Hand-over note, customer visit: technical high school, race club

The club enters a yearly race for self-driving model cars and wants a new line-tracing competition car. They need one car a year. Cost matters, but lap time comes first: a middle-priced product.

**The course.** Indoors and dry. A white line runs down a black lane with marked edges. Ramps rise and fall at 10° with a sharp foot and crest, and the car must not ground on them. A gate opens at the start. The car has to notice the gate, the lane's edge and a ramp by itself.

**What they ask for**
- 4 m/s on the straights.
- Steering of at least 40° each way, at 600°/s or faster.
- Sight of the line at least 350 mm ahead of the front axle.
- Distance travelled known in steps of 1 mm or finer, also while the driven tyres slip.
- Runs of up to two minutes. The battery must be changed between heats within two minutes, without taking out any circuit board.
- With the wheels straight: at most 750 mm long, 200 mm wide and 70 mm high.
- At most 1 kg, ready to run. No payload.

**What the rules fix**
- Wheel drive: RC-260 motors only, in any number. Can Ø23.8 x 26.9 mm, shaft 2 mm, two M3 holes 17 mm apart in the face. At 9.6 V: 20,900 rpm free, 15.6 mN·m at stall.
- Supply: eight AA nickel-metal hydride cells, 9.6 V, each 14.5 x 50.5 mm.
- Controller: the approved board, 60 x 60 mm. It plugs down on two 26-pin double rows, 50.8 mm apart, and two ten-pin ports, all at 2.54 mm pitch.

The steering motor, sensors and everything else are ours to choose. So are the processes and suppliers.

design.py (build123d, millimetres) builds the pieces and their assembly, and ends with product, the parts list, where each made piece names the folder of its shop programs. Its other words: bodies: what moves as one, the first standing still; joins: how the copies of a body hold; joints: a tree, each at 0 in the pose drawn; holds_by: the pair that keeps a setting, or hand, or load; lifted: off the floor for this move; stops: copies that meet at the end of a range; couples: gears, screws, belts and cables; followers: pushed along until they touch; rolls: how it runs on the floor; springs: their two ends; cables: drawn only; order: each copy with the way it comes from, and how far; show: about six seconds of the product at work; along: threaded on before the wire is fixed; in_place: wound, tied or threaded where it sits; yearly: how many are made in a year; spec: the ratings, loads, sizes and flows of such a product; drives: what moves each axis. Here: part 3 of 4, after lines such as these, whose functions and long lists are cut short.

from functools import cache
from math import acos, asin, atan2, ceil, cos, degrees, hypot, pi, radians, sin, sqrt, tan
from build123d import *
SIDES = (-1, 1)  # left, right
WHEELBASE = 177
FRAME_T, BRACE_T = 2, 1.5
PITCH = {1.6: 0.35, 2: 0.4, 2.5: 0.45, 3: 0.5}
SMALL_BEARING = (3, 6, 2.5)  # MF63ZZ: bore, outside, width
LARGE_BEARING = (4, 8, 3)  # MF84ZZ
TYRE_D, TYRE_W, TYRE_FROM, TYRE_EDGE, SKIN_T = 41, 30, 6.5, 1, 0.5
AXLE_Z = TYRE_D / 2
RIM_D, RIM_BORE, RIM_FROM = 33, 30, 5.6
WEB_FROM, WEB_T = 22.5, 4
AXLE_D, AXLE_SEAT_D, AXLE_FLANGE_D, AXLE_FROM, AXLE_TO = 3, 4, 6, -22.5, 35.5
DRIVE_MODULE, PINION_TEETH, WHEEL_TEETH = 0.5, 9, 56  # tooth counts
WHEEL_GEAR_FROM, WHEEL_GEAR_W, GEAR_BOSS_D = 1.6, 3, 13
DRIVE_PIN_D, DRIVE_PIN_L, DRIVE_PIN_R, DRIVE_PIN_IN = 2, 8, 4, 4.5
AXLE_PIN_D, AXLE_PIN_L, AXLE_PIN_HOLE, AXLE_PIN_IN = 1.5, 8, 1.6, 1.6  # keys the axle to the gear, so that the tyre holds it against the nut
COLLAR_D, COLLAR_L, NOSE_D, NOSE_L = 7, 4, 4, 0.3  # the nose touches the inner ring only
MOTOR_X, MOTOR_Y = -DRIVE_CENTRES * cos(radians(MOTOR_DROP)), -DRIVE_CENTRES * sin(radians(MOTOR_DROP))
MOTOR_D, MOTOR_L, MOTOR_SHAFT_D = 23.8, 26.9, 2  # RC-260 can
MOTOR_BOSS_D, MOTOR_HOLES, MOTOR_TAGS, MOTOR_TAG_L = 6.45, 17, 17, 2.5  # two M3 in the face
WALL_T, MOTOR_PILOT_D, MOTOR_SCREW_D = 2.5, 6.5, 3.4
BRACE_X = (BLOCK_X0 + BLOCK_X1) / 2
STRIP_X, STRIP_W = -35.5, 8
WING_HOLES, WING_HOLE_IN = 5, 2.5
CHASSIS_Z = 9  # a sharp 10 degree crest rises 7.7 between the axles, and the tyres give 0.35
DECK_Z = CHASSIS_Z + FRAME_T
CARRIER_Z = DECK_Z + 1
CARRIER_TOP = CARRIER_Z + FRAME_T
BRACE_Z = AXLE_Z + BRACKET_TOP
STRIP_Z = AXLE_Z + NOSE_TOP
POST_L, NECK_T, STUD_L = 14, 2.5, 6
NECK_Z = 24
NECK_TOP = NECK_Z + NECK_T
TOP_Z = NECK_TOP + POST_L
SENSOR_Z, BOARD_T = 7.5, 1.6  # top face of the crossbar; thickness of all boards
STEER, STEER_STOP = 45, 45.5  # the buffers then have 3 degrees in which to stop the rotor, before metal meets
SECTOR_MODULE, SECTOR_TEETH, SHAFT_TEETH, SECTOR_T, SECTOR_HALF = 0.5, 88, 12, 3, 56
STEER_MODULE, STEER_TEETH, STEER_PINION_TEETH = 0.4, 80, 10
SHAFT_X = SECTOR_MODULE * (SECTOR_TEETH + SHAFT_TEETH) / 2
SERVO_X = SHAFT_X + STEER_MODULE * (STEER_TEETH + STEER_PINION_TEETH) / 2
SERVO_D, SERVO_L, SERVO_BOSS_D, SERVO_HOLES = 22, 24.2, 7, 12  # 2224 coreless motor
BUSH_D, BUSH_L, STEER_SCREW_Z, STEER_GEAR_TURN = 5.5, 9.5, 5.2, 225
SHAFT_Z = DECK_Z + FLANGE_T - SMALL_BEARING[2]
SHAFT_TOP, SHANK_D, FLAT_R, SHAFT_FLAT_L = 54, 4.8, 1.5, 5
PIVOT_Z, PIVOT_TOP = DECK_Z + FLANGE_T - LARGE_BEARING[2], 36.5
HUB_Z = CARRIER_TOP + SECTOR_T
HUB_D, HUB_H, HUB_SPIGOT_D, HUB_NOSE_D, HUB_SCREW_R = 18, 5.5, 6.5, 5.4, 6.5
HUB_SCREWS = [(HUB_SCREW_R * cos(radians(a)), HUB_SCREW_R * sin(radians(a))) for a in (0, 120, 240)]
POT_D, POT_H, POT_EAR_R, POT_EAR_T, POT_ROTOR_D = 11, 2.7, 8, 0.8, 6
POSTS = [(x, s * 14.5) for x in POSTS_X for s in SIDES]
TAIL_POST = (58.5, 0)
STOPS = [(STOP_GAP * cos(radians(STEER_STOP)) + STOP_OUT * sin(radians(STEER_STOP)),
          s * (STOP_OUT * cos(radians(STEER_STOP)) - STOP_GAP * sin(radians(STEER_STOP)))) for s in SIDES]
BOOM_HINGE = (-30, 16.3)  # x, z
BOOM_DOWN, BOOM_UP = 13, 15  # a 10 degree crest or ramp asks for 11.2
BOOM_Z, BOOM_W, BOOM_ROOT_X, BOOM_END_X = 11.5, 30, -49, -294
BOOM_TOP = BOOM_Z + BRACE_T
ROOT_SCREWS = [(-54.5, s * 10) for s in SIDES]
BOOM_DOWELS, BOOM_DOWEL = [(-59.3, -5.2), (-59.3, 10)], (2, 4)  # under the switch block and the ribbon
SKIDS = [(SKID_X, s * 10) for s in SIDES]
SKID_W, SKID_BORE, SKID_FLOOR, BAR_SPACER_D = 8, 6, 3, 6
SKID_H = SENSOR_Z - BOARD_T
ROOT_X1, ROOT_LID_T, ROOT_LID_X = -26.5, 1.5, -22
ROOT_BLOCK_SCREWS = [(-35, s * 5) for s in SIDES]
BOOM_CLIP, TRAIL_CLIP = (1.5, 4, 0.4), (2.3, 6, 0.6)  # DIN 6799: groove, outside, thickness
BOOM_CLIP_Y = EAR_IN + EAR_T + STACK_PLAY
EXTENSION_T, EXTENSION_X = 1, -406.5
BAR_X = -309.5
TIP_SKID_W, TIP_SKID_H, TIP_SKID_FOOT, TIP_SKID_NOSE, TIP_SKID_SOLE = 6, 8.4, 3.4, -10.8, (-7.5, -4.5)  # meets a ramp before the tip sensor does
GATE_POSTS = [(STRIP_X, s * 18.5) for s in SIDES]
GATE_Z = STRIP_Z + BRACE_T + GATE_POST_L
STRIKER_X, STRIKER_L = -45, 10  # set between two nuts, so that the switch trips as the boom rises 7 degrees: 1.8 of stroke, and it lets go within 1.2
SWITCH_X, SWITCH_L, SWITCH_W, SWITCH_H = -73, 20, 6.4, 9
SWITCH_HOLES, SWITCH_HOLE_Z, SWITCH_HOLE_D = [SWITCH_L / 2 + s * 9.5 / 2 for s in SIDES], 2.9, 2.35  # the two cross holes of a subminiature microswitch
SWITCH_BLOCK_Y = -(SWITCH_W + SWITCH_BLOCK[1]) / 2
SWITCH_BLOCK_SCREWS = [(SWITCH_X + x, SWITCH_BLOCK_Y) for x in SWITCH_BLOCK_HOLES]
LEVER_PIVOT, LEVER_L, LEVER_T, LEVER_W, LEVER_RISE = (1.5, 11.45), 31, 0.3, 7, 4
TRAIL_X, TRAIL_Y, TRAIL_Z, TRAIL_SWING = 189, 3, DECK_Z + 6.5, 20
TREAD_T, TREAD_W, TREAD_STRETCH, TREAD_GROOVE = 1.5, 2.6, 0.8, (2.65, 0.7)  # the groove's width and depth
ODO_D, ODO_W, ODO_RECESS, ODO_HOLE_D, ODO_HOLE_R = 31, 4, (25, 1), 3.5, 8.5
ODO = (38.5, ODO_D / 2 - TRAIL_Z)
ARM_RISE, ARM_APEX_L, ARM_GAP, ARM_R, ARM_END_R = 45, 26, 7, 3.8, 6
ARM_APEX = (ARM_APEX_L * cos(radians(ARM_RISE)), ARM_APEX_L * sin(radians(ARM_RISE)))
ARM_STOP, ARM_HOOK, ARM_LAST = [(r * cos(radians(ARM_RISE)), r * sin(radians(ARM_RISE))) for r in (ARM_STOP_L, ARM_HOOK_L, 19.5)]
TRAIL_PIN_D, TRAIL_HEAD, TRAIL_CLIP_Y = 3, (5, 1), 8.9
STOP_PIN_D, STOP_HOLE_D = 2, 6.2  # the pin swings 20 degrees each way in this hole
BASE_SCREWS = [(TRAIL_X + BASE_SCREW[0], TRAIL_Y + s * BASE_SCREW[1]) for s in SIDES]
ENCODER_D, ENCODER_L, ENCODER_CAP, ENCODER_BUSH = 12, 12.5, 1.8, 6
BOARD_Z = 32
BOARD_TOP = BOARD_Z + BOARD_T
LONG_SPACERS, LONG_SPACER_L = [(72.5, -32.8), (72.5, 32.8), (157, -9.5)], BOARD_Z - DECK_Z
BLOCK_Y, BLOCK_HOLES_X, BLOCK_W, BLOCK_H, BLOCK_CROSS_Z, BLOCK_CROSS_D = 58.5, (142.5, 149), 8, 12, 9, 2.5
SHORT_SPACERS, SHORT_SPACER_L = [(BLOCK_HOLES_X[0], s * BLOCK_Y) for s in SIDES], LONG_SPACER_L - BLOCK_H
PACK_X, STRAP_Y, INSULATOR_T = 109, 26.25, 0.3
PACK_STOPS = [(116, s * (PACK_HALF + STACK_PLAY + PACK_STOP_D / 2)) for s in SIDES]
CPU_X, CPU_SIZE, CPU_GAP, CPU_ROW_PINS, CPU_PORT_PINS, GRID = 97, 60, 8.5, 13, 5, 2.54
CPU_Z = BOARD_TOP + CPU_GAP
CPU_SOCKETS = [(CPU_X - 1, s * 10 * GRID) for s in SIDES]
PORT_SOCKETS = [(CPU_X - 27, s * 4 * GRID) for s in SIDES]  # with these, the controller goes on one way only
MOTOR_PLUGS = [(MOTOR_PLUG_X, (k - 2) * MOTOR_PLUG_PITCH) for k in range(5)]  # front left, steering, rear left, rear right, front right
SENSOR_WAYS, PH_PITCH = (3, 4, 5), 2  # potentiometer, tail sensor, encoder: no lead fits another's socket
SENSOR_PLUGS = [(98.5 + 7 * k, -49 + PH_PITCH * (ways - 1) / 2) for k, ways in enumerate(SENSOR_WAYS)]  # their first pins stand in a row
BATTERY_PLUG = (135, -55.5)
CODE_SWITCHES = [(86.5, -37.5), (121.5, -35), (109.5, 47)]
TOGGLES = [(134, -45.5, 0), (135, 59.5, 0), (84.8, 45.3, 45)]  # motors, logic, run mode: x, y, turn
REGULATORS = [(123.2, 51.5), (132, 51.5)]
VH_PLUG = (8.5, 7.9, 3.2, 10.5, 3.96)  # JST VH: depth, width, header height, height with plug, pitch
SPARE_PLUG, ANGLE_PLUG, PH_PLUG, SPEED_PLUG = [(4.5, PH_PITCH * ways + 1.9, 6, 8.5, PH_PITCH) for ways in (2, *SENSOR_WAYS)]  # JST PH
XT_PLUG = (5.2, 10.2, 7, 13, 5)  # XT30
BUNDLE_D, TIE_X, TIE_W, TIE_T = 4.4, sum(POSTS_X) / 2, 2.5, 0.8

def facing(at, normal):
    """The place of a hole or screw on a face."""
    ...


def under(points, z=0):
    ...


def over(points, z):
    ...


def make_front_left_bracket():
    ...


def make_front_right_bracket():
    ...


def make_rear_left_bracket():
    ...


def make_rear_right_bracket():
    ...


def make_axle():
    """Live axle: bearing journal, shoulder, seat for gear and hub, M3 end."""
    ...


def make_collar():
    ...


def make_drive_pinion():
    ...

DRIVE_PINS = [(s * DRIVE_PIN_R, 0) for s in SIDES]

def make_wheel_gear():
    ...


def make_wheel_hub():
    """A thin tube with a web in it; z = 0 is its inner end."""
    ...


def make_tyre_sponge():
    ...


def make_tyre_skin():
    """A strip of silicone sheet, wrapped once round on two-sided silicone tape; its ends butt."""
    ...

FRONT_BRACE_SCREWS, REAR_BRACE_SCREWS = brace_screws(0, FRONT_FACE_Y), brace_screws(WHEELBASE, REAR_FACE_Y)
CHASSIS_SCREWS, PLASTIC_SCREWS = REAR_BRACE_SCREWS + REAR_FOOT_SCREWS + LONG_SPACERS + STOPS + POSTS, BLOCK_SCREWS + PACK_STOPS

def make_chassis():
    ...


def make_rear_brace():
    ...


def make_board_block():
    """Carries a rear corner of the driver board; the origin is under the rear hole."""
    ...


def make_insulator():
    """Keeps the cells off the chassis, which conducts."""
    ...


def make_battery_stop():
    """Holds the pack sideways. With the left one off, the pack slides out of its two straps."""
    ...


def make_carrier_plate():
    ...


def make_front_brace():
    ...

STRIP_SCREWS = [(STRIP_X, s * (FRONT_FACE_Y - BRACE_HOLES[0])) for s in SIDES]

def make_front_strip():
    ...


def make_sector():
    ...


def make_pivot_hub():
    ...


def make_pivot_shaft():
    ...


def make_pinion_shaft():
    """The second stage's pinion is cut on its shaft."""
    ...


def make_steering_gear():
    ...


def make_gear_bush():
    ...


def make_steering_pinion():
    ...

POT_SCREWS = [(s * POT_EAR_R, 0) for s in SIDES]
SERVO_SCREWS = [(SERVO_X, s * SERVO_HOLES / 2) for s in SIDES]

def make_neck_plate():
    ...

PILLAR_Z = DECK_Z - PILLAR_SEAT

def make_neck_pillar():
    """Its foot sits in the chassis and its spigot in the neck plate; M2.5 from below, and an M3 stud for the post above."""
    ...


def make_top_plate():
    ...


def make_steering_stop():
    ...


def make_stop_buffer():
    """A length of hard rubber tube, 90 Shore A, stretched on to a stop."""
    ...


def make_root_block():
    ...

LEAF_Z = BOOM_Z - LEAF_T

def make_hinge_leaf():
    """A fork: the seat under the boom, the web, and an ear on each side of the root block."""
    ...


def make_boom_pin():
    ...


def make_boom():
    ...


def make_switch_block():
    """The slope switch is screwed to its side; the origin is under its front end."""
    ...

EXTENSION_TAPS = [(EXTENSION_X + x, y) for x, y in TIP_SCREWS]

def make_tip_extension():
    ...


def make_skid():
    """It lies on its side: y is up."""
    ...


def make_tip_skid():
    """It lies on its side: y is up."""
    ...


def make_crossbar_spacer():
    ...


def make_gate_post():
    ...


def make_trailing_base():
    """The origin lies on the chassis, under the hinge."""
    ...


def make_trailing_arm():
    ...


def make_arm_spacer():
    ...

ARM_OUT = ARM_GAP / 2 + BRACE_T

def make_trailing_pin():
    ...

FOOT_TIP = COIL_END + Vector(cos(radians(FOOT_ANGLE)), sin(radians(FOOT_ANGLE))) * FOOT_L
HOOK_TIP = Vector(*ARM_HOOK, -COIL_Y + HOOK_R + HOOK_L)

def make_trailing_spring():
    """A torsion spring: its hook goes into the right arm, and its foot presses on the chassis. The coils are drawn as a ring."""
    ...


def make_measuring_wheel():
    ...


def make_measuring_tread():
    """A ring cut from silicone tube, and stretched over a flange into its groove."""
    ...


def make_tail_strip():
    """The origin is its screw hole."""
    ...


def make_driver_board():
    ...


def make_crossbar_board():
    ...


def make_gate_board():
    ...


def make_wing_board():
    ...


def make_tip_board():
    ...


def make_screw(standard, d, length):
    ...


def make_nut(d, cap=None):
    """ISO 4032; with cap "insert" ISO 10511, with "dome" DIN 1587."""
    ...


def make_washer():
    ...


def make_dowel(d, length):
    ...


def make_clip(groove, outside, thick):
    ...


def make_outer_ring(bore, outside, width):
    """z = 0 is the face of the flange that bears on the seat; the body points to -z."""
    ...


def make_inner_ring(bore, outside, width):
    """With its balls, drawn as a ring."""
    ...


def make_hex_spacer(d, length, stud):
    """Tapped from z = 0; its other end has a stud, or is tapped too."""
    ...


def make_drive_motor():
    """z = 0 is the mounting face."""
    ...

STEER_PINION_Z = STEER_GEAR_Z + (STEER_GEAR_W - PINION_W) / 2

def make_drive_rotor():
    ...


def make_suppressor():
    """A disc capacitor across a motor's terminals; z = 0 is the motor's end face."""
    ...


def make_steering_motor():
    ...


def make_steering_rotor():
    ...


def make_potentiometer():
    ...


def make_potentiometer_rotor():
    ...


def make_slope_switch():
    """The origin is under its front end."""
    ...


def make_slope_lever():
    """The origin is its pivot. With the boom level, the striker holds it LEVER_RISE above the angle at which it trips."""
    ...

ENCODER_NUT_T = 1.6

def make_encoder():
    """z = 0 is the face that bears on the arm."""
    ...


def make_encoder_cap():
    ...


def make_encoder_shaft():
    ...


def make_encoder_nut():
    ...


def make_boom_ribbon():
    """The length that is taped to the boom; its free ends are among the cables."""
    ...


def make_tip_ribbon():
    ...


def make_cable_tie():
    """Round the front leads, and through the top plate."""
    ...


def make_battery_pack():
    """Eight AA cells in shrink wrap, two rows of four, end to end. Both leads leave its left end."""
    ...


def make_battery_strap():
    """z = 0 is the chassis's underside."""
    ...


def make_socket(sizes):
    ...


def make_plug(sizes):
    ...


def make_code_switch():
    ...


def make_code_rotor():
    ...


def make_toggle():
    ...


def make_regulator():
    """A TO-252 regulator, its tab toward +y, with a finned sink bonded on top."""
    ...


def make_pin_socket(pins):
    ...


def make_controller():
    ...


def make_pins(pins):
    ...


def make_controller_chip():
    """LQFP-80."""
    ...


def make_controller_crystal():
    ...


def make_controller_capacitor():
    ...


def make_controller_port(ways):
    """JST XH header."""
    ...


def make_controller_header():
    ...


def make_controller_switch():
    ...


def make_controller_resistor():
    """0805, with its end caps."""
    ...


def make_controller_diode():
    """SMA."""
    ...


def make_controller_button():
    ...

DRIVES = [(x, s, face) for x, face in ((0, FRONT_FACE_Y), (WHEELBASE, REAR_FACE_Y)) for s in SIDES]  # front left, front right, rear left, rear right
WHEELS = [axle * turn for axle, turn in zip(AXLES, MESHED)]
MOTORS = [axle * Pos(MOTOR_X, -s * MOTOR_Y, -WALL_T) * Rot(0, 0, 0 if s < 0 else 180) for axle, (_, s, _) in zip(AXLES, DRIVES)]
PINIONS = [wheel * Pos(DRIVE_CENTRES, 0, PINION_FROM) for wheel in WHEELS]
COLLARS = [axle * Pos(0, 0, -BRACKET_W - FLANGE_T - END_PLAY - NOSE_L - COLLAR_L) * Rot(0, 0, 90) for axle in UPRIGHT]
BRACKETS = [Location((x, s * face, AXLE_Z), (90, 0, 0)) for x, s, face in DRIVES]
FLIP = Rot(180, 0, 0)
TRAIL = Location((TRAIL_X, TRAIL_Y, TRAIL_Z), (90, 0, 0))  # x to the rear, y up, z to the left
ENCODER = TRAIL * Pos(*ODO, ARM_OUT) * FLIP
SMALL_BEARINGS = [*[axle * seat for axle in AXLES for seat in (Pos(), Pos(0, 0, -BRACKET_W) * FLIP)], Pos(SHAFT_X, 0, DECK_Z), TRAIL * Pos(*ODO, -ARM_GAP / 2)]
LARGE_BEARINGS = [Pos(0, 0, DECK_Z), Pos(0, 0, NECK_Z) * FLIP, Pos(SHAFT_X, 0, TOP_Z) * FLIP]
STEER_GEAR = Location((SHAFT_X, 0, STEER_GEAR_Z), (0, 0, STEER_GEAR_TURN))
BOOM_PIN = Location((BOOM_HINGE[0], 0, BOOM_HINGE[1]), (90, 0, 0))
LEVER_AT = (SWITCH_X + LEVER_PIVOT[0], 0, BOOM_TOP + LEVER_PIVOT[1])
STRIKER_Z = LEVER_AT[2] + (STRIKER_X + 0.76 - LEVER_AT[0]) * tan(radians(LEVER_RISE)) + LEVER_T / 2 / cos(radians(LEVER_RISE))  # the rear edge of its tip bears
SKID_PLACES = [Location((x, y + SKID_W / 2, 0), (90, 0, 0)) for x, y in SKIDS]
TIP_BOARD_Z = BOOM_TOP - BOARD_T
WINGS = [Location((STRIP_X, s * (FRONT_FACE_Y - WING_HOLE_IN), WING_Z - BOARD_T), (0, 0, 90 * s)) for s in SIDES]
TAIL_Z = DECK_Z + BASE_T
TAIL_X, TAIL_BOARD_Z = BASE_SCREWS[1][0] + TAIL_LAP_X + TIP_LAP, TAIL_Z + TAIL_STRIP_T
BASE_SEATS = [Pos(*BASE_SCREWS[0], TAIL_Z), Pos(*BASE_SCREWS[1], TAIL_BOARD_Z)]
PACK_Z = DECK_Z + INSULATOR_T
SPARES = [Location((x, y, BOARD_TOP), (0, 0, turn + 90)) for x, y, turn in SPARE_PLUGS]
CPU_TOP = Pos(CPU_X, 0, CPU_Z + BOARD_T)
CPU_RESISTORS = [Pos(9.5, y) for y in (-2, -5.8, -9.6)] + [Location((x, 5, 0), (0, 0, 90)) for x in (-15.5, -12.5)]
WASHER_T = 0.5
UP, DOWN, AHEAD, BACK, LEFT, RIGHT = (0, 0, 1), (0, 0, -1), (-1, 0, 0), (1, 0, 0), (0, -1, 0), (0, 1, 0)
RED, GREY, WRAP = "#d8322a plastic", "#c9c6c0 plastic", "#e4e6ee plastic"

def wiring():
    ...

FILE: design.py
if __name__ == "__main__":
    cap, button, pan, sunk, grub = [lambda d, length, name=name: make_screw(name, d, length) for name in ("ISO4762", "ISO7380", "ISO7045", "ISO10642", "ISO4026")]
    axle, collar, drive_pinion, wheel_gear, wheel_hub = make_axle(), make_collar(), make_drive_pinion(), make_wheel_gear(), make_wheel_hub()
    sponge, skin, motor, rotor, suppressor = make_tyre_sponge(), make_tyre_skin(), make_drive_motor(), make_drive_rotor(), make_suppressor()
    stop, board_block, skid, bar_spacer, gate_post = make_steering_stop(), make_board_block(), make_skid(), make_crossbar_spacer(), make_gate_post()
    arm, wing_board, tip_board, pack_stop, strap = make_trailing_arm(), make_wing_board(), make_tip_board(), make_battery_stop(), make_battery_strap()
    code_switch, code_rotor, toggle, regulator = make_code_switch(), make_code_rotor(), make_toggle(), make_regulator()
    pillar, buffer, resistor = make_neck_pillar(), make_stop_buffer(), make_controller_resistor()
    assembly = Compound(children=[
        Location((0, 0, CHASSIS_Z)) * make_chassis(),  # Chassis-1
        BRACKETS[0] * make_front_left_bracket(),  # Front left bracket-1
        BRACKETS[1] * make_front_right_bracket(),  # Front right bracket-1
        BRACKETS[2] * make_rear_left_bracket(),  # Rear left bracket-1
        BRACKETS[3] * make_rear_right_bracket(),  # Rear right bracket-1
        *[place * make_outer_ring(*SMALL_BEARING) for place in SMALL_BEARINGS],  # Small bearing outer
        *[place * make_inner_ring(*SMALL_BEARING) for place in SMALL_BEARINGS],  # Small bearing inner
        *[place * make_outer_ring(*LARGE_BEARING) for place in LARGE_BEARINGS],  # Large bearing outer
        *[place * make_inner_ring(*LARGE_BEARING) for place in LARGE_BEARINGS],  # Large bearing inner
        *[place * motor for place in MOTORS],  # Drive motor
        *[place * rotor for place in MOTORS],  # Drive rotor
        *[place * Pos(0, 0, -MOTOR_L) * suppressor for place in MOTORS],  # Suppressor
        *[place * Pos(e * MOTOR_HOLES / 2, 0, WALL_T) * sunk(3, 6) for place in MOTORS for e in SIDES],  # Motor screw
        *[place * drive_pinion for place in PINIONS],  # Drive pinion
        *[place * axle for place in WHEELS],  # Axle
        *[place * Pos(0, AXLE_PIN_L / 2, WHEEL_GEAR_FROM + AXLE_PIN_IN) * Rot(90, 0, 0) * make_dowel(AXLE_PIN_D, AXLE_PIN_L) for place in WHEELS],  # Axle pin
        *[place * collar for place in COLLARS],  # Collar
        *[place * facing((AXLE_D / 2 + 2.5, 0, COLLAR_L / 2), BACK) * grub(2, 2.5) for place in COLLARS],  # Collar screw
        *[place * Pos(0, 0, WHEEL_GEAR_FROM) * wheel_gear for place in WHEELS],  # Wheel gear
        *[place * Pos(*at, WEB_FROM - DRIVE_PIN_IN) * make_dowel(DRIVE_PIN_D, DRIVE_PIN_L) for place in WHEELS for at in DRIVE_PINS],  # Drive pin
        *[place * Pos(0, 0, RIM_FROM) * wheel_hub for place in WHEELS],  # Wheel hub
        *[place * Pos(0, 0, TYRE_FROM) * sponge for place in WHEELS],  # Tyre sponge
        *[place * Pos(0, 0, TYRE_FROM + TYRE_EDGE) * skin for place in WHEELS],  # Tyre skin
        *[place * Pos(0, 0, WEB_FROM + WEB_T) * make_washer() for place in WHEELS],  # Wheel washer
        *[place * Pos(0, 0, WEB_FROM + WEB_T + WASHER_T) * make_nut(3, "insert") for place in WHEELS],  # Wheel nut

        *[place * sunk(2.5, 6) for place in under(CHASSIS_SCREWS, CHASSIS_Z)],  # Chassis screw
        *[place * sunk(2.5, 8) for place in under(PLASTIC_SCREWS, CHASSIS_Z)],  # Block screw
        Location((WHEELBASE + BRACE_X, 0, BRACE_Z)) * make_rear_brace(),  # Rear brace-1

        *[place * button(2.5, 6) for place in over(FRONT_BRACE_SCREWS + REAR_BRACE_SCREWS, BRACE_Z + BRACE_T)],  # Brace screw
        *[place * stop for place in over(STOPS, DECK_Z)],  # Steering stop
        *[place * buffer for place in over(STOPS, DECK_Z)],  # Stop buffer
        *[place * pillar for place in over(POSTS, PILLAR_Z)],  # Neck pillar
        *[place * make_hex_spacer(3, POST_L, STUD_L) for place in over(POSTS + [TAIL_POST], NECK_TOP)],  # Neck post
        Location((*TAIL_POST, NECK_Z)) * FLIP * button(3, 8),  # Post screw-1
        Location((0, 0, NECK_Z)) * make_neck_plate(),  # Neck plate-1
        Location((0, 0, TOP_Z)) * make_top_plate(),  # Top plate-1
        *[place * make_washer() for place in over(POSTS, TOP_Z + FRAME_T)],  # Post washer
        *[place * make_nut(3) for place in over(POSTS, TOP_Z + FRAME_T + WASHER_T)],  # Post nut
        Location((*TAIL_POST, TOP_Z + FRAME_T)) * make_nut(3, "dome"),  # Dome nut-1
        Location((SERVO_X, 0, TOP_Z)) * make_steering_motor(),  # Steering motor-1
        Location((SERVO_X, 0, TOP_Z)) * make_steering_rotor(),  # Steering rotor-1
        *[place * cap(2, 5) for place in over(SERVO_SCREWS, TOP_Z + FRAME_T)],  # Steering motor screw
        Location((SERVO_X, 0, STEER_PINION_Z), (0, 0, 180 / STEER_PINION_TEETH)) * make_steering_pinion(),  # Steering pinion-1
        Location((SHAFT_X, 0, SHAFT_Z), (0, 0, STEER_GEAR_TURN)) * make_pinion_shaft(),  # Pinion shaft-1
        STEER_GEAR * make_steering_gear(),  # Steering gear-1
        STEER_GEAR * make_gear_bush(),  # Gear bush-1
        STEER_GEAR * facing((FLAT_R + 4, 0, STEER_SCREW_Z), BACK) * grub(2.5, 4),  # Gear screw-1
        Location((TIE_X, 0, 0)) * make_cable_tie(),  # Cable tie-1
        Location((0, 0, NECK_TOP)) * make_potentiometer(),  # Potentiometer-1
        Location((0, 0, NECK_TOP)) * make_potentiometer_rotor(),  # Potentiometer rotor-1
        *[place * pan(2, 3) for place in over(POT_SCREWS, NECK_TOP + POT_EAR_T)],  # Potentiometer screw

        Location((0, 0, CARRIER_Z)) * make_carrier_plate(),  # Carrier plate-1
        Location((0, 0, CARRIER_TOP)) * make_sector(),  # Sector-1
        Location((0, 0, HUB_Z)) * make_pivot_hub(),  # Pivot hub-1
        Location((0, 0, PIVOT_Z)) * make_pivot_shaft(),  # Pivot shaft-1
        facing((-FLAT_R - 6, 0, HUB_Z + HUB_H / 2), AHEAD) * grub(3, 6),  # Pivot screw-1
        *[place * sunk(2.5, 10) for place in under(HUB_SCREWS, CARRIER_Z)],  # Hub screw
        *[place * sunk(2.5, 6) for place in under(FRONT_BRACE_SCREWS, CARRIER_Z)],  # Carrier screw
        *[place * sunk(2.5, 6) for place in under(ROOT_BLOCK_SCREWS, CARRIER_Z)],  # Root block screw
        Location((0, 0, BRACE_Z)) * make_front_brace(),  # Front brace-1
        Location((0, 0, BRACE_Z + BRACE_T)) * make_washer(),  # Pivot washer-1
        Location((0, 0, BRACE_Z + BRACE_T + WASHER_T)) * make_nut(3, "insert"),  # Pivot nut-1
        Location((0, 0, CARRIER_TOP)) * make_root_block(),  # Root block-1
        Location((STRIP_X, 0, STRIP_Z)) * make_front_strip(),  # Front strip-1
        *[place * cap(2.5, 6) for place in over(STRIP_SCREWS, STRIP_Z + BRACE_T)],  # Strip screw
        *[place * gate_post for place in over(GATE_POSTS, STRIP_Z + BRACE_T)],  # Gate post
        *[place * button(2.5, 8) for place in under(GATE_POSTS, STRIP_Z - ROOT_LID_T)],  # Gate post screw
        Location((STRIP_X, 0, GATE_Z)) * make_gate_board(),  # Gate board-1
        *[place * pan(2.5, 6) for place in over(GATE_POSTS, GATE_Z + BOARD_T)],  # Gate board screw
        Location((STRIKER_X, 0, STRIKER_Z + STRIKER_L)) * cap(2, STRIKER_L),  # Striker-1
        *[place * make_nut(2) for place in under([(STRIKER_X, 0)], GATE_Z) + over([(STRIKER_X, 0)], GATE_Z + BOARD_T)],  # Striker nut
        *[place * wing_board for place in WINGS],  # Wing board
        *[place * Pos(0, e * WING_HOLES / 2) * FLIP * pan(2, 5) for place in WINGS for e in SIDES],  # Wing screw

        Location((0, 0, LEAF_Z)) * make_hinge_leaf(),  # Hinge leaf-1
        BOOM_PIN * make_boom_pin(),  # Boom pin-1
        *[BOOM_PIN * end * Pos(0, 0, BOOM_CLIP_Y) * Rot(0, 0, 180) * make_clip(*BOOM_CLIP) for end in (Pos(), FLIP)],  # Boom clip
        Location((0, 0, BOOM_Z)) * make_boom(),  # Boom-1
        *[place * make_dowel(*BOOM_DOWEL) for place in under(BOOM_DOWELS, BOOM_TOP - 0.1)],  # Boom dowel
        *[place * cap(2.5, 6) for place in over(ROOT_SCREWS, BOOM_TOP)],  # Boom screw
        *[place * make_nut(2.5) for place in under(ROOT_SCREWS, LEAF_Z)],  # Boom nut
        Location((SWITCH_X, 0, BOOM_TOP)) * make_slope_switch(),  # Slope switch-1
        Location(LEVER_AT, (0, -LEVER_RISE, 0)) * make_slope_lever(),  # Slope lever-1
        Location((SWITCH_X, SWITCH_BLOCK_Y, BOOM_TOP)) * make_switch_block(),  # Switch block-1
        *[place * pan(2, 5) for place in under(SWITCH_BLOCK_SCREWS, BOOM_Z)],  # Switch block screw
        *[facing((SWITCH_X + x, SWITCH_W / 2, BOOM_TOP + SWITCH_HOLE_Z), RIGHT) * pan(2, 10) for x in SWITCH_HOLES],  # Switch screw
        Location((BAR_X, 0, SKID_H)) * make_crossbar_board(),  # Crossbar board-1
        *[place * skid for place in SKID_PLACES],  # Skid
        *[place * bar_spacer for place in over(SKIDS, SENSOR_Z)],  # Crossbar spacer
        *[place * pan(3, 14) for place in under(SKIDS, SKID_H - SKID_FLOOR)],  # Crossbar screw
        *[place * make_nut(3) for place in over(SKIDS, BOOM_TOP + EXTENSION_T)],  # Crossbar nut
        Location((0, 0, BOOM_TOP)) * make_tip_extension(),  # Tip extension-1
        Location((EXTENSION_X, 0, TIP_BOARD_Z)) * tip_board,  # Tip board-1
        Location((EXTENSION_X, TIP_SKID_W / 2, TIP_BOARD_Z), (90, 0, 0)) * make_tip_skid(),  # Tip skid-1
        *[place * pan(1.6, 6) for place in under(EXTENSION_TAPS, TIP_BOARD_Z - TIP_SKID_FOOT)],  # Tip screw
        Location() * make_boom_ribbon(),  # Boom ribbon-1
        Location() * make_tip_ribbon(),  # Tip ribbon-1

        Location((TRAIL_X, TRAIL_Y, DECK_Z)) * make_trailing_base(),  # Trailing base-1
        *[place * make_washer() for place in BASE_SEATS],  # Base washer
        BASE_SEATS[0] * Pos(0, 0, WASHER_T) * pan(3, 8),  # Base screw-1
        BASE_SEATS[1] * Pos(0, 0, WASHER_T) * pan(3, 10),  # Tail screw-1
        *[place * make_nut(3) for place in under(BASE_SCREWS, CHASSIS_Z)],  # Base nut
        Location((*BASE_SCREWS[1], TAIL_Z)) * make_tail_strip(),  # Tail strip-1
        Location((TAIL_X, BASE_SCREWS[1][1], TAIL_BOARD_Z), (0, 0, 180)) * tip_board,  # Tip board-2
        *[TRAIL * Pos(0, 0, z) * arm for z in (ARM_GAP / 2, -ARM_OUT)],  # Trailing arm
        TRAIL * Pos(*ARM_APEX, -ARM_GAP / 2) * make_arm_spacer(),  # Arm spacer-1
        *[TRAIL * Pos(*ARM_APEX) * end * Pos(0, 0, ARM_OUT) * pan(2, 4) for end in (Pos(), FLIP)],  # Arm screw
        TRAIL * Pos(*ARM_STOP, -ARM_OUT) * make_dowel(STOP_PIN_D, 2 * ARM_OUT),  # Stop pin-1
        TRAIL * FLIP * make_trailing_pin(),  # Trailing pin-1
        TRAIL * FLIP * Pos(0, 0, TRAIL_CLIP_Y) * Rot(0, 0, 90) * make_clip(*TRAIL_CLIP),  # Trailing clip-1
        TRAIL * make_trailing_spring(),  # Trailing spring-1
        ENCODER * make_encoder(),  # Encoder-1
        ENCODER * make_encoder_cap(),  # Encoder cap-1
        ENCODER * make_encoder_shaft(),  # Encoder shaft-1
        ENCODER * Pos(0, 0, BRACE_T) * make_encoder_nut(),  # Encoder nut-1
        TRAIL * Pos(*ODO, -ODO_W / 2) * make_measuring_wheel(),  # Measuring wheel-1
        TRAIL * Pos(*ODO, -TREAD_W / 2) * make_measuring_tread(),  # Measuring tread-1

        Location((PACK_X, 0, DECK_Z)) * make_insulator(),  # Insulator-1
        Location((PACK_X, 0, PACK_Z)) * make_battery_pack(),  # Battery pack-1
        *[Location((PACK_X, s * STRAP_Y, CHASSIS_Z)) * strap for s in SIDES],  # Battery strap
        *[place * pack_stop for place in over(PACK_STOPS, DECK_Z)],  # Battery stop
        *[Location((BLOCK_HOLES_X[1], s * BLOCK_Y, DECK_Z)) * board_block for s in SIDES],  # Board block
        *[place * make_hex_spacer(2.5, LONG_SPACER_L, 0) for place in over(LONG_SPACERS, DECK_Z)],  # Long spacer
        *[place * make_hex_spacer(2.5, SHORT_SPACER_L, 5) for place in under(SHORT_SPACERS, BOARD_Z)],  # Short spacer
        Location((0, 0, BOARD_Z)) * make_driver_board(),  # Driver board-1
        *[place * pan(2.5, 6) for place in over(LONG_SPACERS + SHORT_SPACERS, BOARD_TOP)],  # Board screw
        *[place * make_socket(VH_PLUG) for place in over(MOTOR_PLUGS, BOARD_TOP)],  # Motor socket
        *[place * make_plug(VH_PLUG) for place in over(MOTOR_PLUGS, BOARD_TOP)],  # Motor plug
        Location((*SENSOR_PLUGS[0], BOARD_TOP)) * make_socket(ANGLE_PLUG),  # Angle sensor socket-1
        Location((*SENSOR_PLUGS[0], BOARD_TOP)) * make_plug(ANGLE_PLUG),  # Angle sensor plug-1
        Location((*SENSOR_PLUGS[1], BOARD_TOP)) * make_socket(PH_PLUG),  # Sensor socket-1
        Location((*SENSOR_PLUGS[1], BOARD_TOP)) * make_plug(PH_PLUG),  # Sensor plug-1
        Location((*SENSOR_PLUGS[2], BOARD_TOP)) * make_socket(SPEED_PLUG),  # Speed sensor socket-1
        Location((*SENSOR_PLUGS[2], BOARD_TOP)) * make_plug(SPEED_PLUG),  # Speed sensor plug-1
        *[place * make_socket(SPARE_PLUG) for place in SPARES],  # Spare socket
        *[place * make_plug(SPARE_PLUG) for place in SPARES],  # Spare plug
        Location((*BATTERY_PLUG, BOARD_TOP)) * make_socket(XT_PLUG),  # Battery socket-1
        Location((*BATTERY_PLUG, BOARD_TOP)) * make_plug(XT_PLUG),  # Battery plug-1
        *[place * code_switch for place in over(CODE_SWITCHES, BOARD_TOP)],  # Code switch
        *[place * code_rotor for place in over(CODE_SWITCHES, BOARD_TOP)],  # Code rotor
        *[Location((x, y, BOARD_TOP), (0, 0, turn)) * toggle for x, y, turn in TOGGLES],  # Toggle switch
        *[place * regulator for place in over(REGULATORS, BOARD_TOP)],  # Regulator
        *[place * make_pin_socket(CPU_ROW_PINS) for place in over(CPU_SOCKETS, BOARD_TOP)],  # Controller socket
        *[place * Rot(0, 0, 90) * make_pin_socket(CPU_PORT_PINS) for place in over(PORT_SOCKETS, BOARD_TOP)],  # Port socket
        Location((CPU_X, 0, CPU_Z)) * make_controller(),  # Controller-1
        *[place * make_pins(CPU_ROW_PINS) for place in over(CPU_SOCKETS, CPU_Z)],  # Controller pins
        *[place * Rot(0, 0, 90) * make_pins(CPU_PORT_PINS) for place in over(PORT_SOCKETS, CPU_Z)],  # Controller port pins
        *[CPU_TOP * place * resistor for place in CPU_RESISTORS],  # Controller resistor
        CPU_TOP * Pos(17.5, -12) * make_controller_diode(),  # Controller diode-1
        CPU_TOP * Pos(0, -4.5) * make_controller_chip(),  # Controller chip-1
        CPU_TOP * Pos(-13, -4.5) * make_controller_crystal(),  # Controller crystal-1
        CPU_TOP * Pos(16.5, -5) * make_controller_capacitor(),  # Controller capacitor-1
        CPU_TOP * Pos(26, -4) * make_controller_port(4),  # Controller port-1
        CPU_TOP * Pos(26, -16) * make_controller_port(2),  # Controller inlet-1
        CPU_TOP * Pos(24, 9.5) * make_controller_header(),  # Controller header-1
        CPU_TOP * Pos(23, 18.5) * make_controller_switch(),  # Controller switch-1
        CPU_TOP * Pos(12, 12) * make_controller_button(),  # Controller button-1
    ])


# ================================================================ product
def made(name, material, finish, **more):
    return {name: {"folder": name.lower().replace(" ", "_"), "material": material, "finish": finish, **more}}


def bought(what, finish, material, grams, **more):
    return {"bought": what, "finish": finish, "material": material, "grams": grams, **more}


def thread(d, start, end, male=False, pitch=None):
    return {"male": male, "d": d, "pitch": pitch or PITCH[d], "from": list(start), "to": list(end)}


def copies(name, first, last=None):
    return [f"{name}-{k}" for k in (range(first, last + 1) if last else range(1, first + 1))]


def put(names, way=UP, travel=15, **more):
    return {"put": [names] if isinstance(names, str) else names, "from": list(way), "travel": travel, **more}


def group(name, *steps):
    return {"group": name, "steps": [{"put": steps[0]} if isinstance(steps[0], list) else {"put": [steps[0]]}, *steps[1:]]}


def bearing(size, k):
    return [f"{size} bearing outer-{k}", f"{size} bearing inner-{k}"]


CORNERS = ["front left", "front right", "rear left", "rear right"]
BRACKET_NAMES = [f"{corner.capitalize()} bracket-1" for corner in CORNERS]
CPU_PARTS = {"Controller": ("#4f9a58 plastic", "FR4", 12), "Controller pins": ("tin", "brass C260", 1.5), "Controller chip": ("black plastic", "bakelite", 0.5),
             "Controller crystal": ("nickel", "steel DC01", 0.5), "Controller capacitor": ("aluminium", "aluminium 5052-H32", 0.3), "Controller port": ("white plastic", "PA6", 0.4),
             "Controller inlet": ("#efe6cf plastic", "PA6", 0.3), "Controller header": ("#3a3226 plastic", "PA6", 0.6), "Controller switch": ("#8e1f24 plastic", "PA6", 0.5),
             "Controller button": ("#d5d8d2 plastic", "PA6", 0.2), "Controller port pins": ("tin", "brass C260", 0.6), "Controller resistor": ("#8d8f88 plastic", "FR4", 0.01),
             "Controller diode": ("#2b1d1a plastic", "bakelite", 0.06)}
CPU_COPIES = [f"{name}-1" for name in CPU_PARTS] + ["Controller pins-2", "Controller port pins-2", *copies("Controller resistor", 2, len(CPU_RESISTORS))]
SENSOR_KINDS = ("Angle sensor", "Sensor", "Speed sensor")
SOLDERED = [*copies("Motor socket", 5), *[f"{kind} socket-1" for kind in SENSOR_KINDS], "Battery socket-1", *copies("Toggle switch", 3), *copies("Regulator", 2), *copies("Controller socket", 2),
            *copies("Port socket", 2), *copies("Spare socket", 2)]
PLUGGED = [(f"{kind} plug-{k}", f"{kind} socket-{k}") for kind, count in (("Motor", 5), *[(kind, 1) for kind in SENSOR_KINDS], ("Spare", 2), ("Battery", 1)) for k in range(1, count + 1)]


def pair_of(name, k):
    return copies(name, 2 * k - 1, 2 * k)


def drive_fixed(k):
    return [BRACKET_NAMES[k - 1], f"Drive motor-{k}", f"Suppressor-{k}", *pair_of("Motor screw", k), *pair_of("Small bearing outer", k)]


def drive_wheel(k):
    names = ("Axle", "Axle pin", "Collar", "Collar screw", "Wheel gear", "Wheel hub", "Tyre sponge", "Tyre skin", "Wheel washer", "Wheel nut")
    return [*[f"{name}-{k}" for name in names], *pair_of("Drive pin", k), *pair_of("Small bearing inner", k)]


def drive_joins(k):
    return [*[[ring, BRACKET_NAMES[k - 1], "press"] for ring in pair_of("Small bearing outer", k)],
            *[[pin, f"Wheel gear-{k}", "press"] for pin in pair_of("Drive pin", k)], [f"Drive pinion-{k}", f"Drive rotor-{k}", "glue"],
            [f"Suppressor-{k}", f"Drive motor-{k}", "solder"], [f"Tyre sponge-{k}", f"Wheel hub-{k}", "glue"], [f"Tyre skin-{k}", f"Tyre sponge-{k}", "glue"]]  # silicone tape


def drive_joints(k):
    x, s, face = DRIVES[k - 1]
    corner, base = CORNERS[k - 1], "carrier" if k < 3 else "frame"
    return [{"name": f"{corner} wheel", "type": "hinge", "on": base, "moves": f"{corner} wheel", "at": [x, s * face, AXLE_Z], "axis": LEFT},
            {"name": f"{corner} rotor", "type": "hinge", "on": base, "moves": f"{corner} rotor", "at": [x + MOTOR_X, s * face, AXLE_Z + MOTOR_Y], "axis": LEFT}]


def drive_steps(k):
    outward, inward = (LEFT, RIGHT) if DRIVES[k - 1][1] < 0 else (RIGHT, LEFT)
    return [group(f"motor {k}", [f"Drive motor-{k}", f"Drive rotor-{k}"], put(f"Drive pinion-{k}", outward), put(f"Suppressor-{k}", inward)),
            group(f"wheel {k}", f"Wheel hub-{k}", put(f"Tyre sponge-{k}", outward, 35), {"put": [f"Tyre skin-{k}"], "in_place": "wound"}),
            group(f"gear {k}", f"Wheel gear-{k}", put(pair_of("Drive pin", k), outward)),
            group(f"drive {k}", BRACKET_NAMES[k - 1], put(bearing("Small", 2 * k - 1), outward), put(bearing("Small", 2 * k), inward), put(f"Axle-{k}", outward, 30),
                  put(f"Collar-{k}", inward), put(f"Collar screw-{k}"), put(f"@motor {k}", inward, 30), put(pair_of("Motor screw", k), outward),
                  put(f"Axle pin-{k}", [round(v, 4) for v in Plane(WHEELS[k - 1]).y_dir], 10),
                  put(f"@gear {k}", outward, 40), put(f"@wheel {k}", outward, 35), put(f"Wheel washer-{k}", outward), put(f"Wheel nut-{k}", outward))]


LAMINATE, CARBON = "phenolic laminate", "#232325 plastic"
ANODISED = "#232325 anodised"
DRIVE_MOTOR = "DC motor Mabuchi RC-260RA-18130, run at 9.6 V: 20900 rpm, 15.6 mNm and 4.3 A at stall"
STEERING_MOTOR = "coreless DC motor 2224, 6 V 4.5 W: 8200 rpm, 6.7 mNm rated, 21 mNm and 3.1 A at stall"
ENCODER_NAME = "optical encoder 12 mm, 200 pulses, two channels, 5 V 30 mA"
POT_NAME = "hollow-shaft potentiometer 10 kOhm, 4 mm D bore"
SWITCH_NAME = "lever microswitch DIN 41635 B, 20 x 6.4, lever 31 long, differential 1.2 at most, 5 V 0.1 A"
CODE_NAME = "rotary code switch, 16 positions, 10 x 10"
CLEAR_PC = {"finish": "#cfdde0 plastic", "material": "PC"}

product = {
    "name": "Line-tracing race car with four wheel motors and a steered sensor boom",
    "yearly": 1,
    "pieces": {
        **{k: v for name in ("Carrier plate", "Top plate", "Front brace", "Rear brace", "Front strip") for k, v in made(name, LAMINATE, CARBON).items()},
        **{k: v for name in ("Chassis", "Boom", "Gate post", "Switch block") for k, v in made(name, "aluminium 6061-T6", ANODISED).items()},
        **made("Tip extension", "aluminium 6061-T6", "#17171b anodised"), **made("Trailing arm", LAMINATE, "black plastic"),
        **{k: v for name in BRACKET_NAMES for k, v in made(name[:-2], "aluminium 6061-T6", "aluminium").items()},
        **made("Neck plate", "aluminium 6061-T6", "aluminium"), **made("Pivot hub", "aluminium 6061-T6", "aluminium"), **made("Hinge leaf", "aluminium 6061-T6", "aluminium"),
        **made("Axle", "alloy steel 42CrMo4", "steel"), **made("Collar", "steel C45", "blackened steel"), **made("Steering pinion", "stainless steel 303", "stainless steel"),
        **{k: v for name in ("Pivot shaft", "Pinion shaft") for k, v in made(name, "stainless steel 303", "stainless steel").items()},
        **made("Boom pin", "alloy steel 42CrMo4", "steel"), **made("Trailing pin", "stainless steel 303", "stainless steel"),
        **{k: v for name in ("Drive pinion", "Sector", "Gear bush", "Arm spacer") for k, v in made(name, "brass C360", "brass").items()},
        **{k: v for name in ("Wheel gear", "Steering gear", "Measuring wheel") for k, v in made(name, "acetal (POM)", "white plastic").items()},
        **{k: v for name in ("Crossbar spacer", "Trailing base") for k, v in made(name, "acetal (POM)", "black plastic").items()},
        **made("Root block", "acetal (POM)", "#7d8186 plastic"), **made("Skid", "acetal (POM)", "black plastic"), **made("Tip skid", "acetal (POM)", "black plastic"),
        **made("Wheel hub", "PA6", "#c9cdd2 plastic"), **made("Board block", "PA6", "#d9dcde plastic"), **made("Steering stop", "PA6", "white plastic"),
        **made("Tyre sponge", "foam", "black rubber"), **made("Tyre skin", "silicone", "#060608 plastic"), **made("Measuring tread", "silicone", "white plastic"),
        **made("Trailing spring", "spring steel", "steel", flexible=True), **made("Insulator", "PET", "clear"), **made("Tail strip", "PC", "clear"),
        **made("Driver board", "FR4", "#1f6b40 plastic"),
        **{k: v for name in ("Crossbar board", "Gate board", "Wing board", "Tip board") for k, v in made(name, "FR4", "black plastic").items()},
        **made("Neck pillar", "aluminium 6061-T6", "aluminium"), **made("Stop buffer", "rubber NBR", "black rubber"), **made("Battery stop", "PA6", "black plastic"),

        "Drive motor": bought(DRIVE_MOTOR, "zinc steel", "steel DC01", 27.2, threads=[thread(3, (e * MOTOR_HOLES / 2, 0, 0), (e * MOTOR_HOLES / 2, 0, -4.5)) for e in SIDES]),
        "Drive rotor": bought(DRIVE_MOTOR, "steel", "steel C45", 0.8),
        "Suppressor": bought("ceramic capacitor 100 nF 50 V", "#2f86a8 plastic", "copper", 0.2),
        "Steering motor": bought(STEERING_MOTOR, "blackened steel", "steel DC01", 45.3, threads=[thread(2, (0, e * SERVO_HOLES / 2, 0), (0, e * SERVO_HOLES / 2, -3.7)) for e in SIDES]),
        "Steering rotor": bought(STEERING_MOTOR, "steel", "steel C45", 0.7),
        "Potentiometer": bought(POT_NAME, "black plastic", "PA6", 0.8), "Potentiometer rotor": bought(POT_NAME, "white plastic", "PA6", 0.1),
        "Slope switch": bought(SWITCH_NAME, "black plastic", "PA6", 1.6),
        "Slope lever": bought(SWITCH_NAME, "stainless steel", "stainless steel 304", 0.3),
        "Encoder": bought(ENCODER_NAME, "nickel", "brass C360", 7, threads=[thread(ENCODER_BUSH, (0, 0, BRACE_T), (0, 0, BRACE_T + ENCODER_NUT_T + 0.3), True, 0.5)]),
        "Encoder cap": bought(ENCODER_NAME, "black plastic", "PA6", 0.3), "Encoder shaft": bought(ENCODER_NAME, "stainless steel", "stainless steel 304", 1.5),
        "Encoder nut": bought("panel nut M6 x 0.5, 8 across flats", "nickel", "brass C360", 0.4, threads=[thread(ENCODER_BUSH, (0, 0, 0), (0, 0, ENCODER_NUT_T), pitch=0.5)]),
        **{f"{size} bearing {ring}": bought(f"flanged ball bearing {code}", "steel", "bearing steel 100Cr6", grams * share)
           for size, code, grams in (("Small", "MF63ZZ 3 x 6 x 2.5", 0.34), ("Large", "MF84ZZ 4 x 8 x 3", 0.64)) for ring, share in (("outer", 0.7), ("inner", 0.3))},
        "Battery pack": bought("NiMH battery pack, 8 AA cells, flat, 9.6 V 2000 mAh", "#15151a plastic", "steel DC01", 224),
        # copper cores in PVC
        "Boom ribbon": bought("ribbon cable, 10 cores, with a JST SH plug", GREY, "copper", 3), "Tip ribbon": bought("ribbon cable, 3 cores, with a JST SH plug", GREY, "copper", 0.5),
        "Battery strap": bought("hook-and-loop strap 10 x 200", "black fabric", "fabric", 1, flexible=True), "Cable tie": bought("cable tie 2.5 x 100", "black plastic", "PA6", 0.1, flexible=True),
        "Neck post": bought("hex spacer M3 x 14, male-female", "aluminium", "aluminium 6061-T6", 0.8, threads=[thread(3, (0, 0, 0), (0, 0, 7)), thread(3, (0, 0, POST_L), (0, 0, POST_L + STUD_L), True)]),
        "Long spacer": bought(f"hex spacer M2.5 x {LONG_SPACER_L}, female-female", "aluminium", "aluminium 6061-T6", 1.1,
                              threads=[thread(2.5, (0, 0, 0), (0, 0, 7)), thread(2.5, (0, 0, LONG_SPACER_L), (0, 0, LONG_SPACER_L - 7))]),
        "Short spacer": bought(f"hex spacer M2.5 x {SHORT_SPACER_L}, male-female", "aluminium", "aluminium 6061-T6", 0.6,
                               threads=[thread(2.5, (0, 0, 0), (0, 0, 7)), thread(2.5, (0, 0, SHORT_SPACER_L), (0, 0, SHORT_SPACER_L + 5), True)]),
        "Motor socket": bought("JST VH header, 2 ways, 10 A", "white plastic", "PA6", 0.6), "Motor plug": bought("JST VH plug, 2 ways, 10 A", "white plastic", "PA6", 0.6),
        **{f"{kind} socket": bought(f"JST PH header, {ways} ways, 2 A", "#c4c4bc plastic", "PA6", 0.3) for kind, ways in zip(SENSOR_KINDS, SENSOR_WAYS)},
        **{f"{kind} plug": bought(f"JST PH plug, {ways} ways, 2 A", "#b4b4ae plastic", "PA6", 0.2) for kind, ways in zip(SENSOR_KINDS, SENSOR_WAYS)},
        "Spare socket": bought("JST PH header, 2 ways, 2 A", "#c4c4bc plastic", "PA6", 0.2), "Spare plug": bought("JST PH plug, 2 ways, 2 A", "#d8d8d2 plastic", "PA6", 0.1),
        "Battery socket": bought("XT30 board connector, 15 A, 30 A peak", "black plastic", "PA6", 1), "Battery plug": bought("XT30 cable plug, 15 A, 30 A peak", "black plastic", "PA6", 1),
        "Code switch": bought(CODE_NAME, "#22252e plastic", "PA6", 0.7), "Code rotor": bought(CODE_NAME, "#e08a3c plastic", "PA6", 0.1),
        "Toggle switch": bought("subminiature toggle switch, 28 V 3 A", "nickel", "brass C360", 2),
        "Regulator": bought("low-dropout regulator LF50 in TO-252, 5 V 0.5 A, with a bonded heat sink 8 x 9", "aluminium", "aluminium 6061-T6", 2),
        "Controller socket": bought("pin socket 2 x 13, 2.54 pitch", "black plastic", "PA6", 2), "Port socket": bought("pin socket 2 x 5, 2.54 pitch", "black plastic", "PA6", 0.8),
        **{name: bought("controller board Renesas RY_R8C38, 5 V 0.2 W", *part) for name, part in CPU_PARTS.items()},

        "Motor screw": {"bought": "ISO10642 M3x6"}, "Chassis screw": {"bought": "ISO10642 M2.5x6"}, "Carrier screw": {"bought": "ISO10642 M2.5x6"},
        "Block screw": {"bought": "ISO10642 M2.5x8"}, "Root block screw": {"bought": "ISO10642 M2.5x6"}, "Hub screw": {"bought": "ISO10642 M2.5x10"},
        "Brace screw": {"bought": "ISO7380 M2.5x6", "finish": "stainless steel"}, "Gate post screw": {"bought": "ISO7380 M2.5x8"}, "Post screw": {"bought": "ISO7380 M3x8"},
        "Steering motor screw": {"bought": "ISO4762 M2x5", "finish": "stainless steel"}, "Strip screw": {"bought": "ISO4762 M2.5x6", "finish": "blackened steel"},
        "Boom screw": {"bought": "ISO4762 M2.5x6", "finish": "zinc steel"}, "Striker": {"bought": f"ISO4762 M2x{STRIKER_L}", "finish": "blackened steel"},
        "Potentiometer screw": {"bought": "ISO7045 M2x3"}, "Arm screw": {"bought": "ISO7045 M2x4"}, "Wing screw": {"bought": "ISO7045 M2x5"}, "Switch block screw": {"bought": "ISO7045 M2x5"},
        "Gate board screw": {"bought": "ISO7045 M2.5x6"}, "Base screw": {"bought": "ISO7045 M3x8"}, "Tail screw": {"bought": "ISO7045 M3x10"},
        "Switch screw": {"bought": "ISO7045 M2x10"}, "Tip screw": {"bought": "ISO7045 M1.6x6"},
        "Board screw": {"bought": "ISO7045 M2.5x6", "finish": "clear", "material": "PC"}, "Crossbar screw": {"bought": "ISO7045 M3x14", **CLEAR_PC}, "Crossbar nut": {"bought": "ISO4032 M3", **CLEAR_PC},
        "Collar screw": {"bought": "ISO4026 M2x2.5"}, "Gear screw": {"bought": "ISO4026 M2.5x4"}, "Pivot screw": {"bought": "ISO4026 M3x6"},
        "Wheel nut": {"bought": "ISO10511 M3", "finish": "blackened steel"}, "Pivot nut": {"bought": "ISO10511 M3"}, "Dome nut": {"bought": "DIN1587 M3", "finish": "white plastic", "material": "PA6"},
        "Post nut": {"bought": "ISO4032 M3"}, "Base nut": {"bought": "ISO4032 M3"}, "Boom nut": {"bought": "ISO4032 M2.5"}, "Striker nut": {"bought": "ISO4032 M2"},
        **{f"{where} washer": {"bought": "ISO7089 M3"} for where in ("Wheel", "Post", "Pivot", "Base")},
        "Drive pin": {"bought": f"ISO2338 {DRIVE_PIN_D}x{DRIVE_PIN_L}"}, "Stop pin": {"bought": f"ISO2338 {STOP_PIN_D}x{2 * ARM_OUT:g}"},
        "Axle pin": {"bought": f"ISO2338 {AXLE_PIN_D}x{AXLE_PIN_L}"}, "Boom dowel": {"bought": f"ISO2338 {BOOM_DOWEL[0]}x{BOOM_DOWEL[1]}"},
        "Boom clip": {"bought": f"DIN6799 {BOOM_CLIP[0]}"}, "Trailing clip": {"bought": f"DIN6799 {TRAIL_CLIP[0]}"},
    },

    "bodies": {
        "frame": ["Chassis-1"],
        "carrier": ["Carrier plate-1", "Sector-1", "Pivot hub-1", "Pivot shaft-1", "Pivot screw-1", "Pivot washer-1", "Pivot nut-1", *copies("Large bearing inner", 2), "Potentiometer rotor-1",
                    *copies("Hub screw", 3), *copies("Carrier screw", 4), *drive_fixed(1), *drive_fixed(2), "Front brace-1", *copies("Brace screw", 4), "Root block-1", "Front strip-1",
                    *[c for name in ("Root block screw", "Strip screw", "Gate post", "Gate post screw", "Gate board screw", "Wing board", "Boom clip") for c in copies(name, 2)],
                    "Gate board-1", "Striker-1", *copies("Striker nut", 2), *copies("Wing screw", 4), "Boom pin-1"],
        "pinion shaft": ["Pinion shaft-1", "Steering gear-1", "Gear bush-1", "Gear screw-1", "Small bearing inner-9", "Large bearing inner-3"],
        "steering rotor": ["Steering rotor-1", "Steering pinion-1"],
        **{f"{corner} wheel": drive_wheel(k) for k, corner in enumerate(CORNERS, 1)},
        **{f"{corner} rotor": [f"Drive rotor-{k}", f"Drive pinion-{k}"] for k, corner in enumerate(CORNERS, 1)},
        "boom": ["Hinge leaf-1", "Boom-1", "Slope switch-1", "Switch block-1", "Crossbar board-1", "Tip extension-1", "Tip board-1", "Tip skid-1", "Boom ribbon-1", "Tip ribbon-1",
                 *[c for name in ("Boom screw", "Boom nut", "Boom dowel", "Tip screw", "Switch screw", "Switch block screw", "Skid", "Crossbar spacer", "Crossbar screw", "Crossbar nut")
                   for c in copies(name, 2)]],
        "slope lever": ["Slope lever-1"],
        "trailing arm": [*copies("Trailing arm", 2), "Arm spacer-1", *copies("Arm screw", 2), "Stop pin-1", "Encoder-1", "Encoder cap-1", "Encoder nut-1", "Small bearing outer-10"],
        "measuring wheel": ["Encoder shaft-1", "Measuring wheel-1", "Measuring tread-1", "Small bearing inner-10"],
    },
    "joins": [
        *[join for k in range(1, 5) for join in drive_joins(k)],
        *[[f"{ring} outer-{k}", seat, "press"] for ring, k, seat in (("Large bearing", 1, "Chassis-1"), ("Large bearing", 2, "Neck plate-1"), ("Large bearing", 3, "Top plate-1"),
                                                                    ("Small bearing", 9, "Chassis-1"), ("Small bearing", 10, "Trailing arm-2"))],
        ["Steering pinion-1", "Steering rotor-1", "glue"], ["Gear bush-1", "Steering gear-1", "press"],
        *[join for k in (1, 2) for join in ([f"Stop buffer-{k}", f"Steering stop-{k}", "press"], [f"Boom dowel-{k}", "Hinge leaf-1", "press"])],
        ["Potentiometer rotor-1", "Pivot shaft-1", "press"],  # its D bore is pushed by hand on to the shaft's flat
        ["Tip board-2", "Tail strip-1", "glue"], ["Tip ribbon-1", "Tip board-1", "solder"],
        ["Insulator-1", "Chassis-1", "glue"], ["Boom ribbon-1", "Boom-1", "glue"], ["Tip ribbon-1", "Tip extension-1", "glue"],  # two-sided tape
        ["Stop pin-1", "Trailing arm-1", "glue"],  # the right arm slides off it
        ["Cable tie-1", "Top plate-1", "tie"], ["Measuring wheel-1", "Encoder shaft-1", "press"], ["Measuring tread-1", "Measuring wheel-1", "press"],
        *[[clip, "Boom pin-1", "snap"] for clip in copies("Boom clip", 2)], ["Trailing clip-1", "Trailing pin-1", "snap"],
        *[[f"Battery strap-{k}", other, "tie"] for k in (1, 2) for other in ("Battery pack-1", "Chassis-1")],
        *[[part, "Driver board-1", "solder"] for part in SOLDERED + copies("Code switch", 3)], *[[part, "Controller-1", "solder"] for part in CPU_COPIES[1:]],
        *[[plug, socket, "press"] for plug, socket in PLUGGED],  # plugged by hand
        *[[f"{pins}-{k}", f"{socket}-{k}", "press"] for pins, socket in (("Controller pins", "Controller socket"), ("Controller port pins", "Port socket")) for k in (1, 2)],
    ],
    "joints": [
        {"name": "steering", "type": "hinge", "on": "frame", "moves": "carrier", "at": [0, 0, HUB_Z], "axis": UP, "range": [-STEER, STEER]},
        {"name": "pinion shaft", "type": "hinge", "on": "frame", "moves": "pinion shaft", "at": [SHAFT_X, 0, HUB_Z], "axis": UP},
        {"name": "steering rotor", "type": "hinge", "on": "frame", "moves": "steering rotor", "at": [SERVO_X, 0, TOP_Z], "axis": UP},
        *[joint for k in range(1, 5) for joint in drive_joints(k)],
        {"name": "boom hinge", "type": "hinge", "on": "carrier", "moves": "boom", "at": [BOOM_HINGE[0], 0, BOOM_HINGE[1]], "axis": RIGHT, "range": [-BOOM_DOWN, BOOM_UP],
         "holds_by": "load", "lifted": True},  # the boom lies on its skids by its own weight, and the course lifts it
        {"name": "slope lever", "type": "hinge", "on": "boom", "moves": "slope lever", "at": LEVER_AT, "axis": RIGHT, "range": [-7, 10]},
        {"name": "trailing hinge", "type": "hinge", "on": "frame", "moves": "trailing arm", "at": [TRAIL_X, TRAIL_Y, TRAIL_Z], "axis": LEFT, "range": [-TRAIL_SWING, TRAIL_SWING], "lifted": True},
        {"name": "measuring wheel", "type": "hinge", "on": "trailing arm", "moves": "measuring wheel", "at": [TRAIL_X + ODO[0], TRAIL_Y, TRAIL_Z + ODO[1]], "axis": LEFT},
    ],
    "stops": [{"joint": "boom hinge", "at": -BOOM_DOWN, "between": ["Hinge leaf-1", "Root block-1"]}, {"joint": "boom hinge", "at": BOOM_UP, "between": ["Hinge leaf-1", "Carrier plate-1"]},
              *[{"joint": "trailing hinge", "at": s * TRAIL_SWING, "between": ["Stop pin-1", "Trailing base-1"]} for s in SIDES]],
    "couples": [{"follows": "pinion shaft", "drive": "steering", "ratio": -SECTOR_TEETH / SHAFT_TEETH, "between": ["Pinion shaft-1", "Sector-1"]},
                {"follows": "steering rotor", "drive": "pinion shaft", "ratio": -STEER_TEETH / STEER_PINION_TEETH, "between": ["Steering pinion-1", "Steering gear-1"]},
                *[{"follows": f"{corner} rotor", "drive": f"{corner} wheel", "ratio": -WHEEL_TEETH / PINION_TEETH, "between": [f"Drive pinion-{k}", f"Wheel gear-{k}"]}
                  for k, corner in enumerate(CORNERS, 1)]],
    "followers": [{"joint": "slope lever", "between": ["Slope lever-1", "Striker-1"], "toward": -1}],
    "springs": [{"copy": "Trailing spring-1", "from": ["frame", list((TRAIL * Pos(FOOT_TIP)).position)], "to": ["trailing arm", list((TRAIL * Pos(HOOK_TIP)).position)]}],
    # Wheels: 2 mNm rated and 13 mNm of the motor's 15.6 at stall, times 6.22 at 90 %; 4 m/s is 11180 degrees a second.
    # Steering: 6.7 mNm rated and 20 mNm at 3 A, times 58.7 at 80 %.
    "drives": [{"joint": "steering", "by": ["Steering motor-1", "Steering rotor-1"], "rated": 0.31, "peak": 0.94, "speed": 700},
               *[{"joint": f"{corner} wheel", "by": [f"Drive motor-{k}", f"Drive rotor-{k}"], "rated": 0.011, "peak": 0.072, "speed": 11180} for k, corner in enumerate(CORNERS, 1)]],
    "rolls": {"along": AHEAD, "wheels": [*[[f"{corner} wheel", f"Tyre skin-{k}"] for k, corner in enumerate(CORNERS, 1)], ["measuring wheel", "Measuring tread-1"]]},
    # Rails: 9.6 V from the pack, through the XT30 plug and a 15 A slow fuse. The motor toggle is the stop: it opens the MOSFET that feeds all five bridges, and the controller reads that rail.
    #   A 1.5 A fuse and the logic toggle feed a step-up stage, which keeps 6.6 V behind its diode when the motors pull the pack down to 5 V, and two low-dropout regulators:
    #   5 V 0.1 A for controller and potentiometer, 5 V 0.35 A for the other sensors. The third toggle and the start button are inputs of the controller.
    # Four drive motors, 4.3 A at stall: each has a bridge of four MOSFETs of 35 A or more behind a UCC27524, and a 1.5 A resettable fuse that passes a launch and opens in a stall;
    #   twisted 0.5 mm2 pairs to motor plugs 1 (front left), 5 (front right), 3 (rear left) and 4 (rear right), 10 A each.
    # Steering motor: the fifth bridge, pulsed to 6 V, 3.1 A at stall, with a 1.1 A resettable fuse; motor plug 2. There are no brakes: the bridges short or reverse the motors.
    # Crossbar (two analogue, five digital) and tip sensor: the ten-core ribbon. Gate sensor, slope switch and both wing sensors: the gate board, then the spiral-wrapped bundle.
    # Potentiometer: the three-way angle sensor plug. Tail sensor: the four-way sensor plug. Encoder: the five-way speed sensor plug.
    # Leads are tacked with hot glue where they leave motors and solder pads. Each multi-core lead is drawn as one
    "cables": wiring(),
    # Steel screws, set screws and plain nuts get medium threadlocker; plastic ones get a spot of silicone. To change the pack, unplug it, take off the left stop and slide it out.
    "order": [
        *[step for k in range(1, 5) for step in drive_steps(k)],
        group("leaf", "Hinge leaf-1", put(copies("Boom dowel", 2))),
        group("root", "Root block-1", put("@leaf", AHEAD, 20), put("Boom pin-1", LEFT, 35), put(copies("Boom clip", 2), BACK, 0, path=[[3, 0, 0], [0, 0, -10]])),
        group("carrier", "Carrier plate-1", put("Sector-1"), put("Pivot hub-1"), put(copies("Hub screw", 3), DOWN), put("Pivot shaft-1", UP, 20), put("Pivot screw-1", AHEAD),
              put("@root"), put(copies("Root block screw", 2), DOWN), put("@drive 1", UP, 30), put("@drive 2", UP, 30), put(copies("Carrier screw", 4), DOWN),
              put("Front strip-1"), put(copies("Strip screw", 2)), put(copies("Gate post screw", 2), DOWN), put(copies("Gate post", 2)),
              put(copies("Wing board", 2), DOWN), put(copies("Wing screw", 4), DOWN)),
        group("neck", "Neck plate-1", put(bearing("Large", 2), DOWN), put("Post screw-1", DOWN), put("Neck post-5")),
        group("steering motor", ["Steering motor-1", "Steering rotor-1"], put("Steering pinion-1")),
        group("top", "Top plate-1", put(bearing("Large", 3), DOWN), put("@steering motor", DOWN), put(copies("Steering motor screw", 2))),
        group("steering gear", "Steering gear-1", put("Gear bush-1", DOWN)),
        group("tip", "Tip extension-1", put("Tip board-1", DOWN), put("Tip skid-1", DOWN), put(copies("Tip screw", 2), DOWN)),
        group("boom", "Boom-1", put("Switch block-1"), put(copies("Switch block screw", 2), DOWN), put(["Slope switch-1", "Slope lever-1"]), put(copies("Switch screw", 2), RIGHT),
              put(copies("Crossbar spacer", 2), DOWN), put("Crossbar board-1", DOWN),
              put(copies("Skid", 2), DOWN), put(copies("Crossbar screw", 2), DOWN, 20), put("@tip"), put(copies("Crossbar nut", 2)), put(["Boom ribbon-1", "Tip ribbon-1"])),
        group("striker", "Striker-1", put("Striker nut-2", DOWN)),
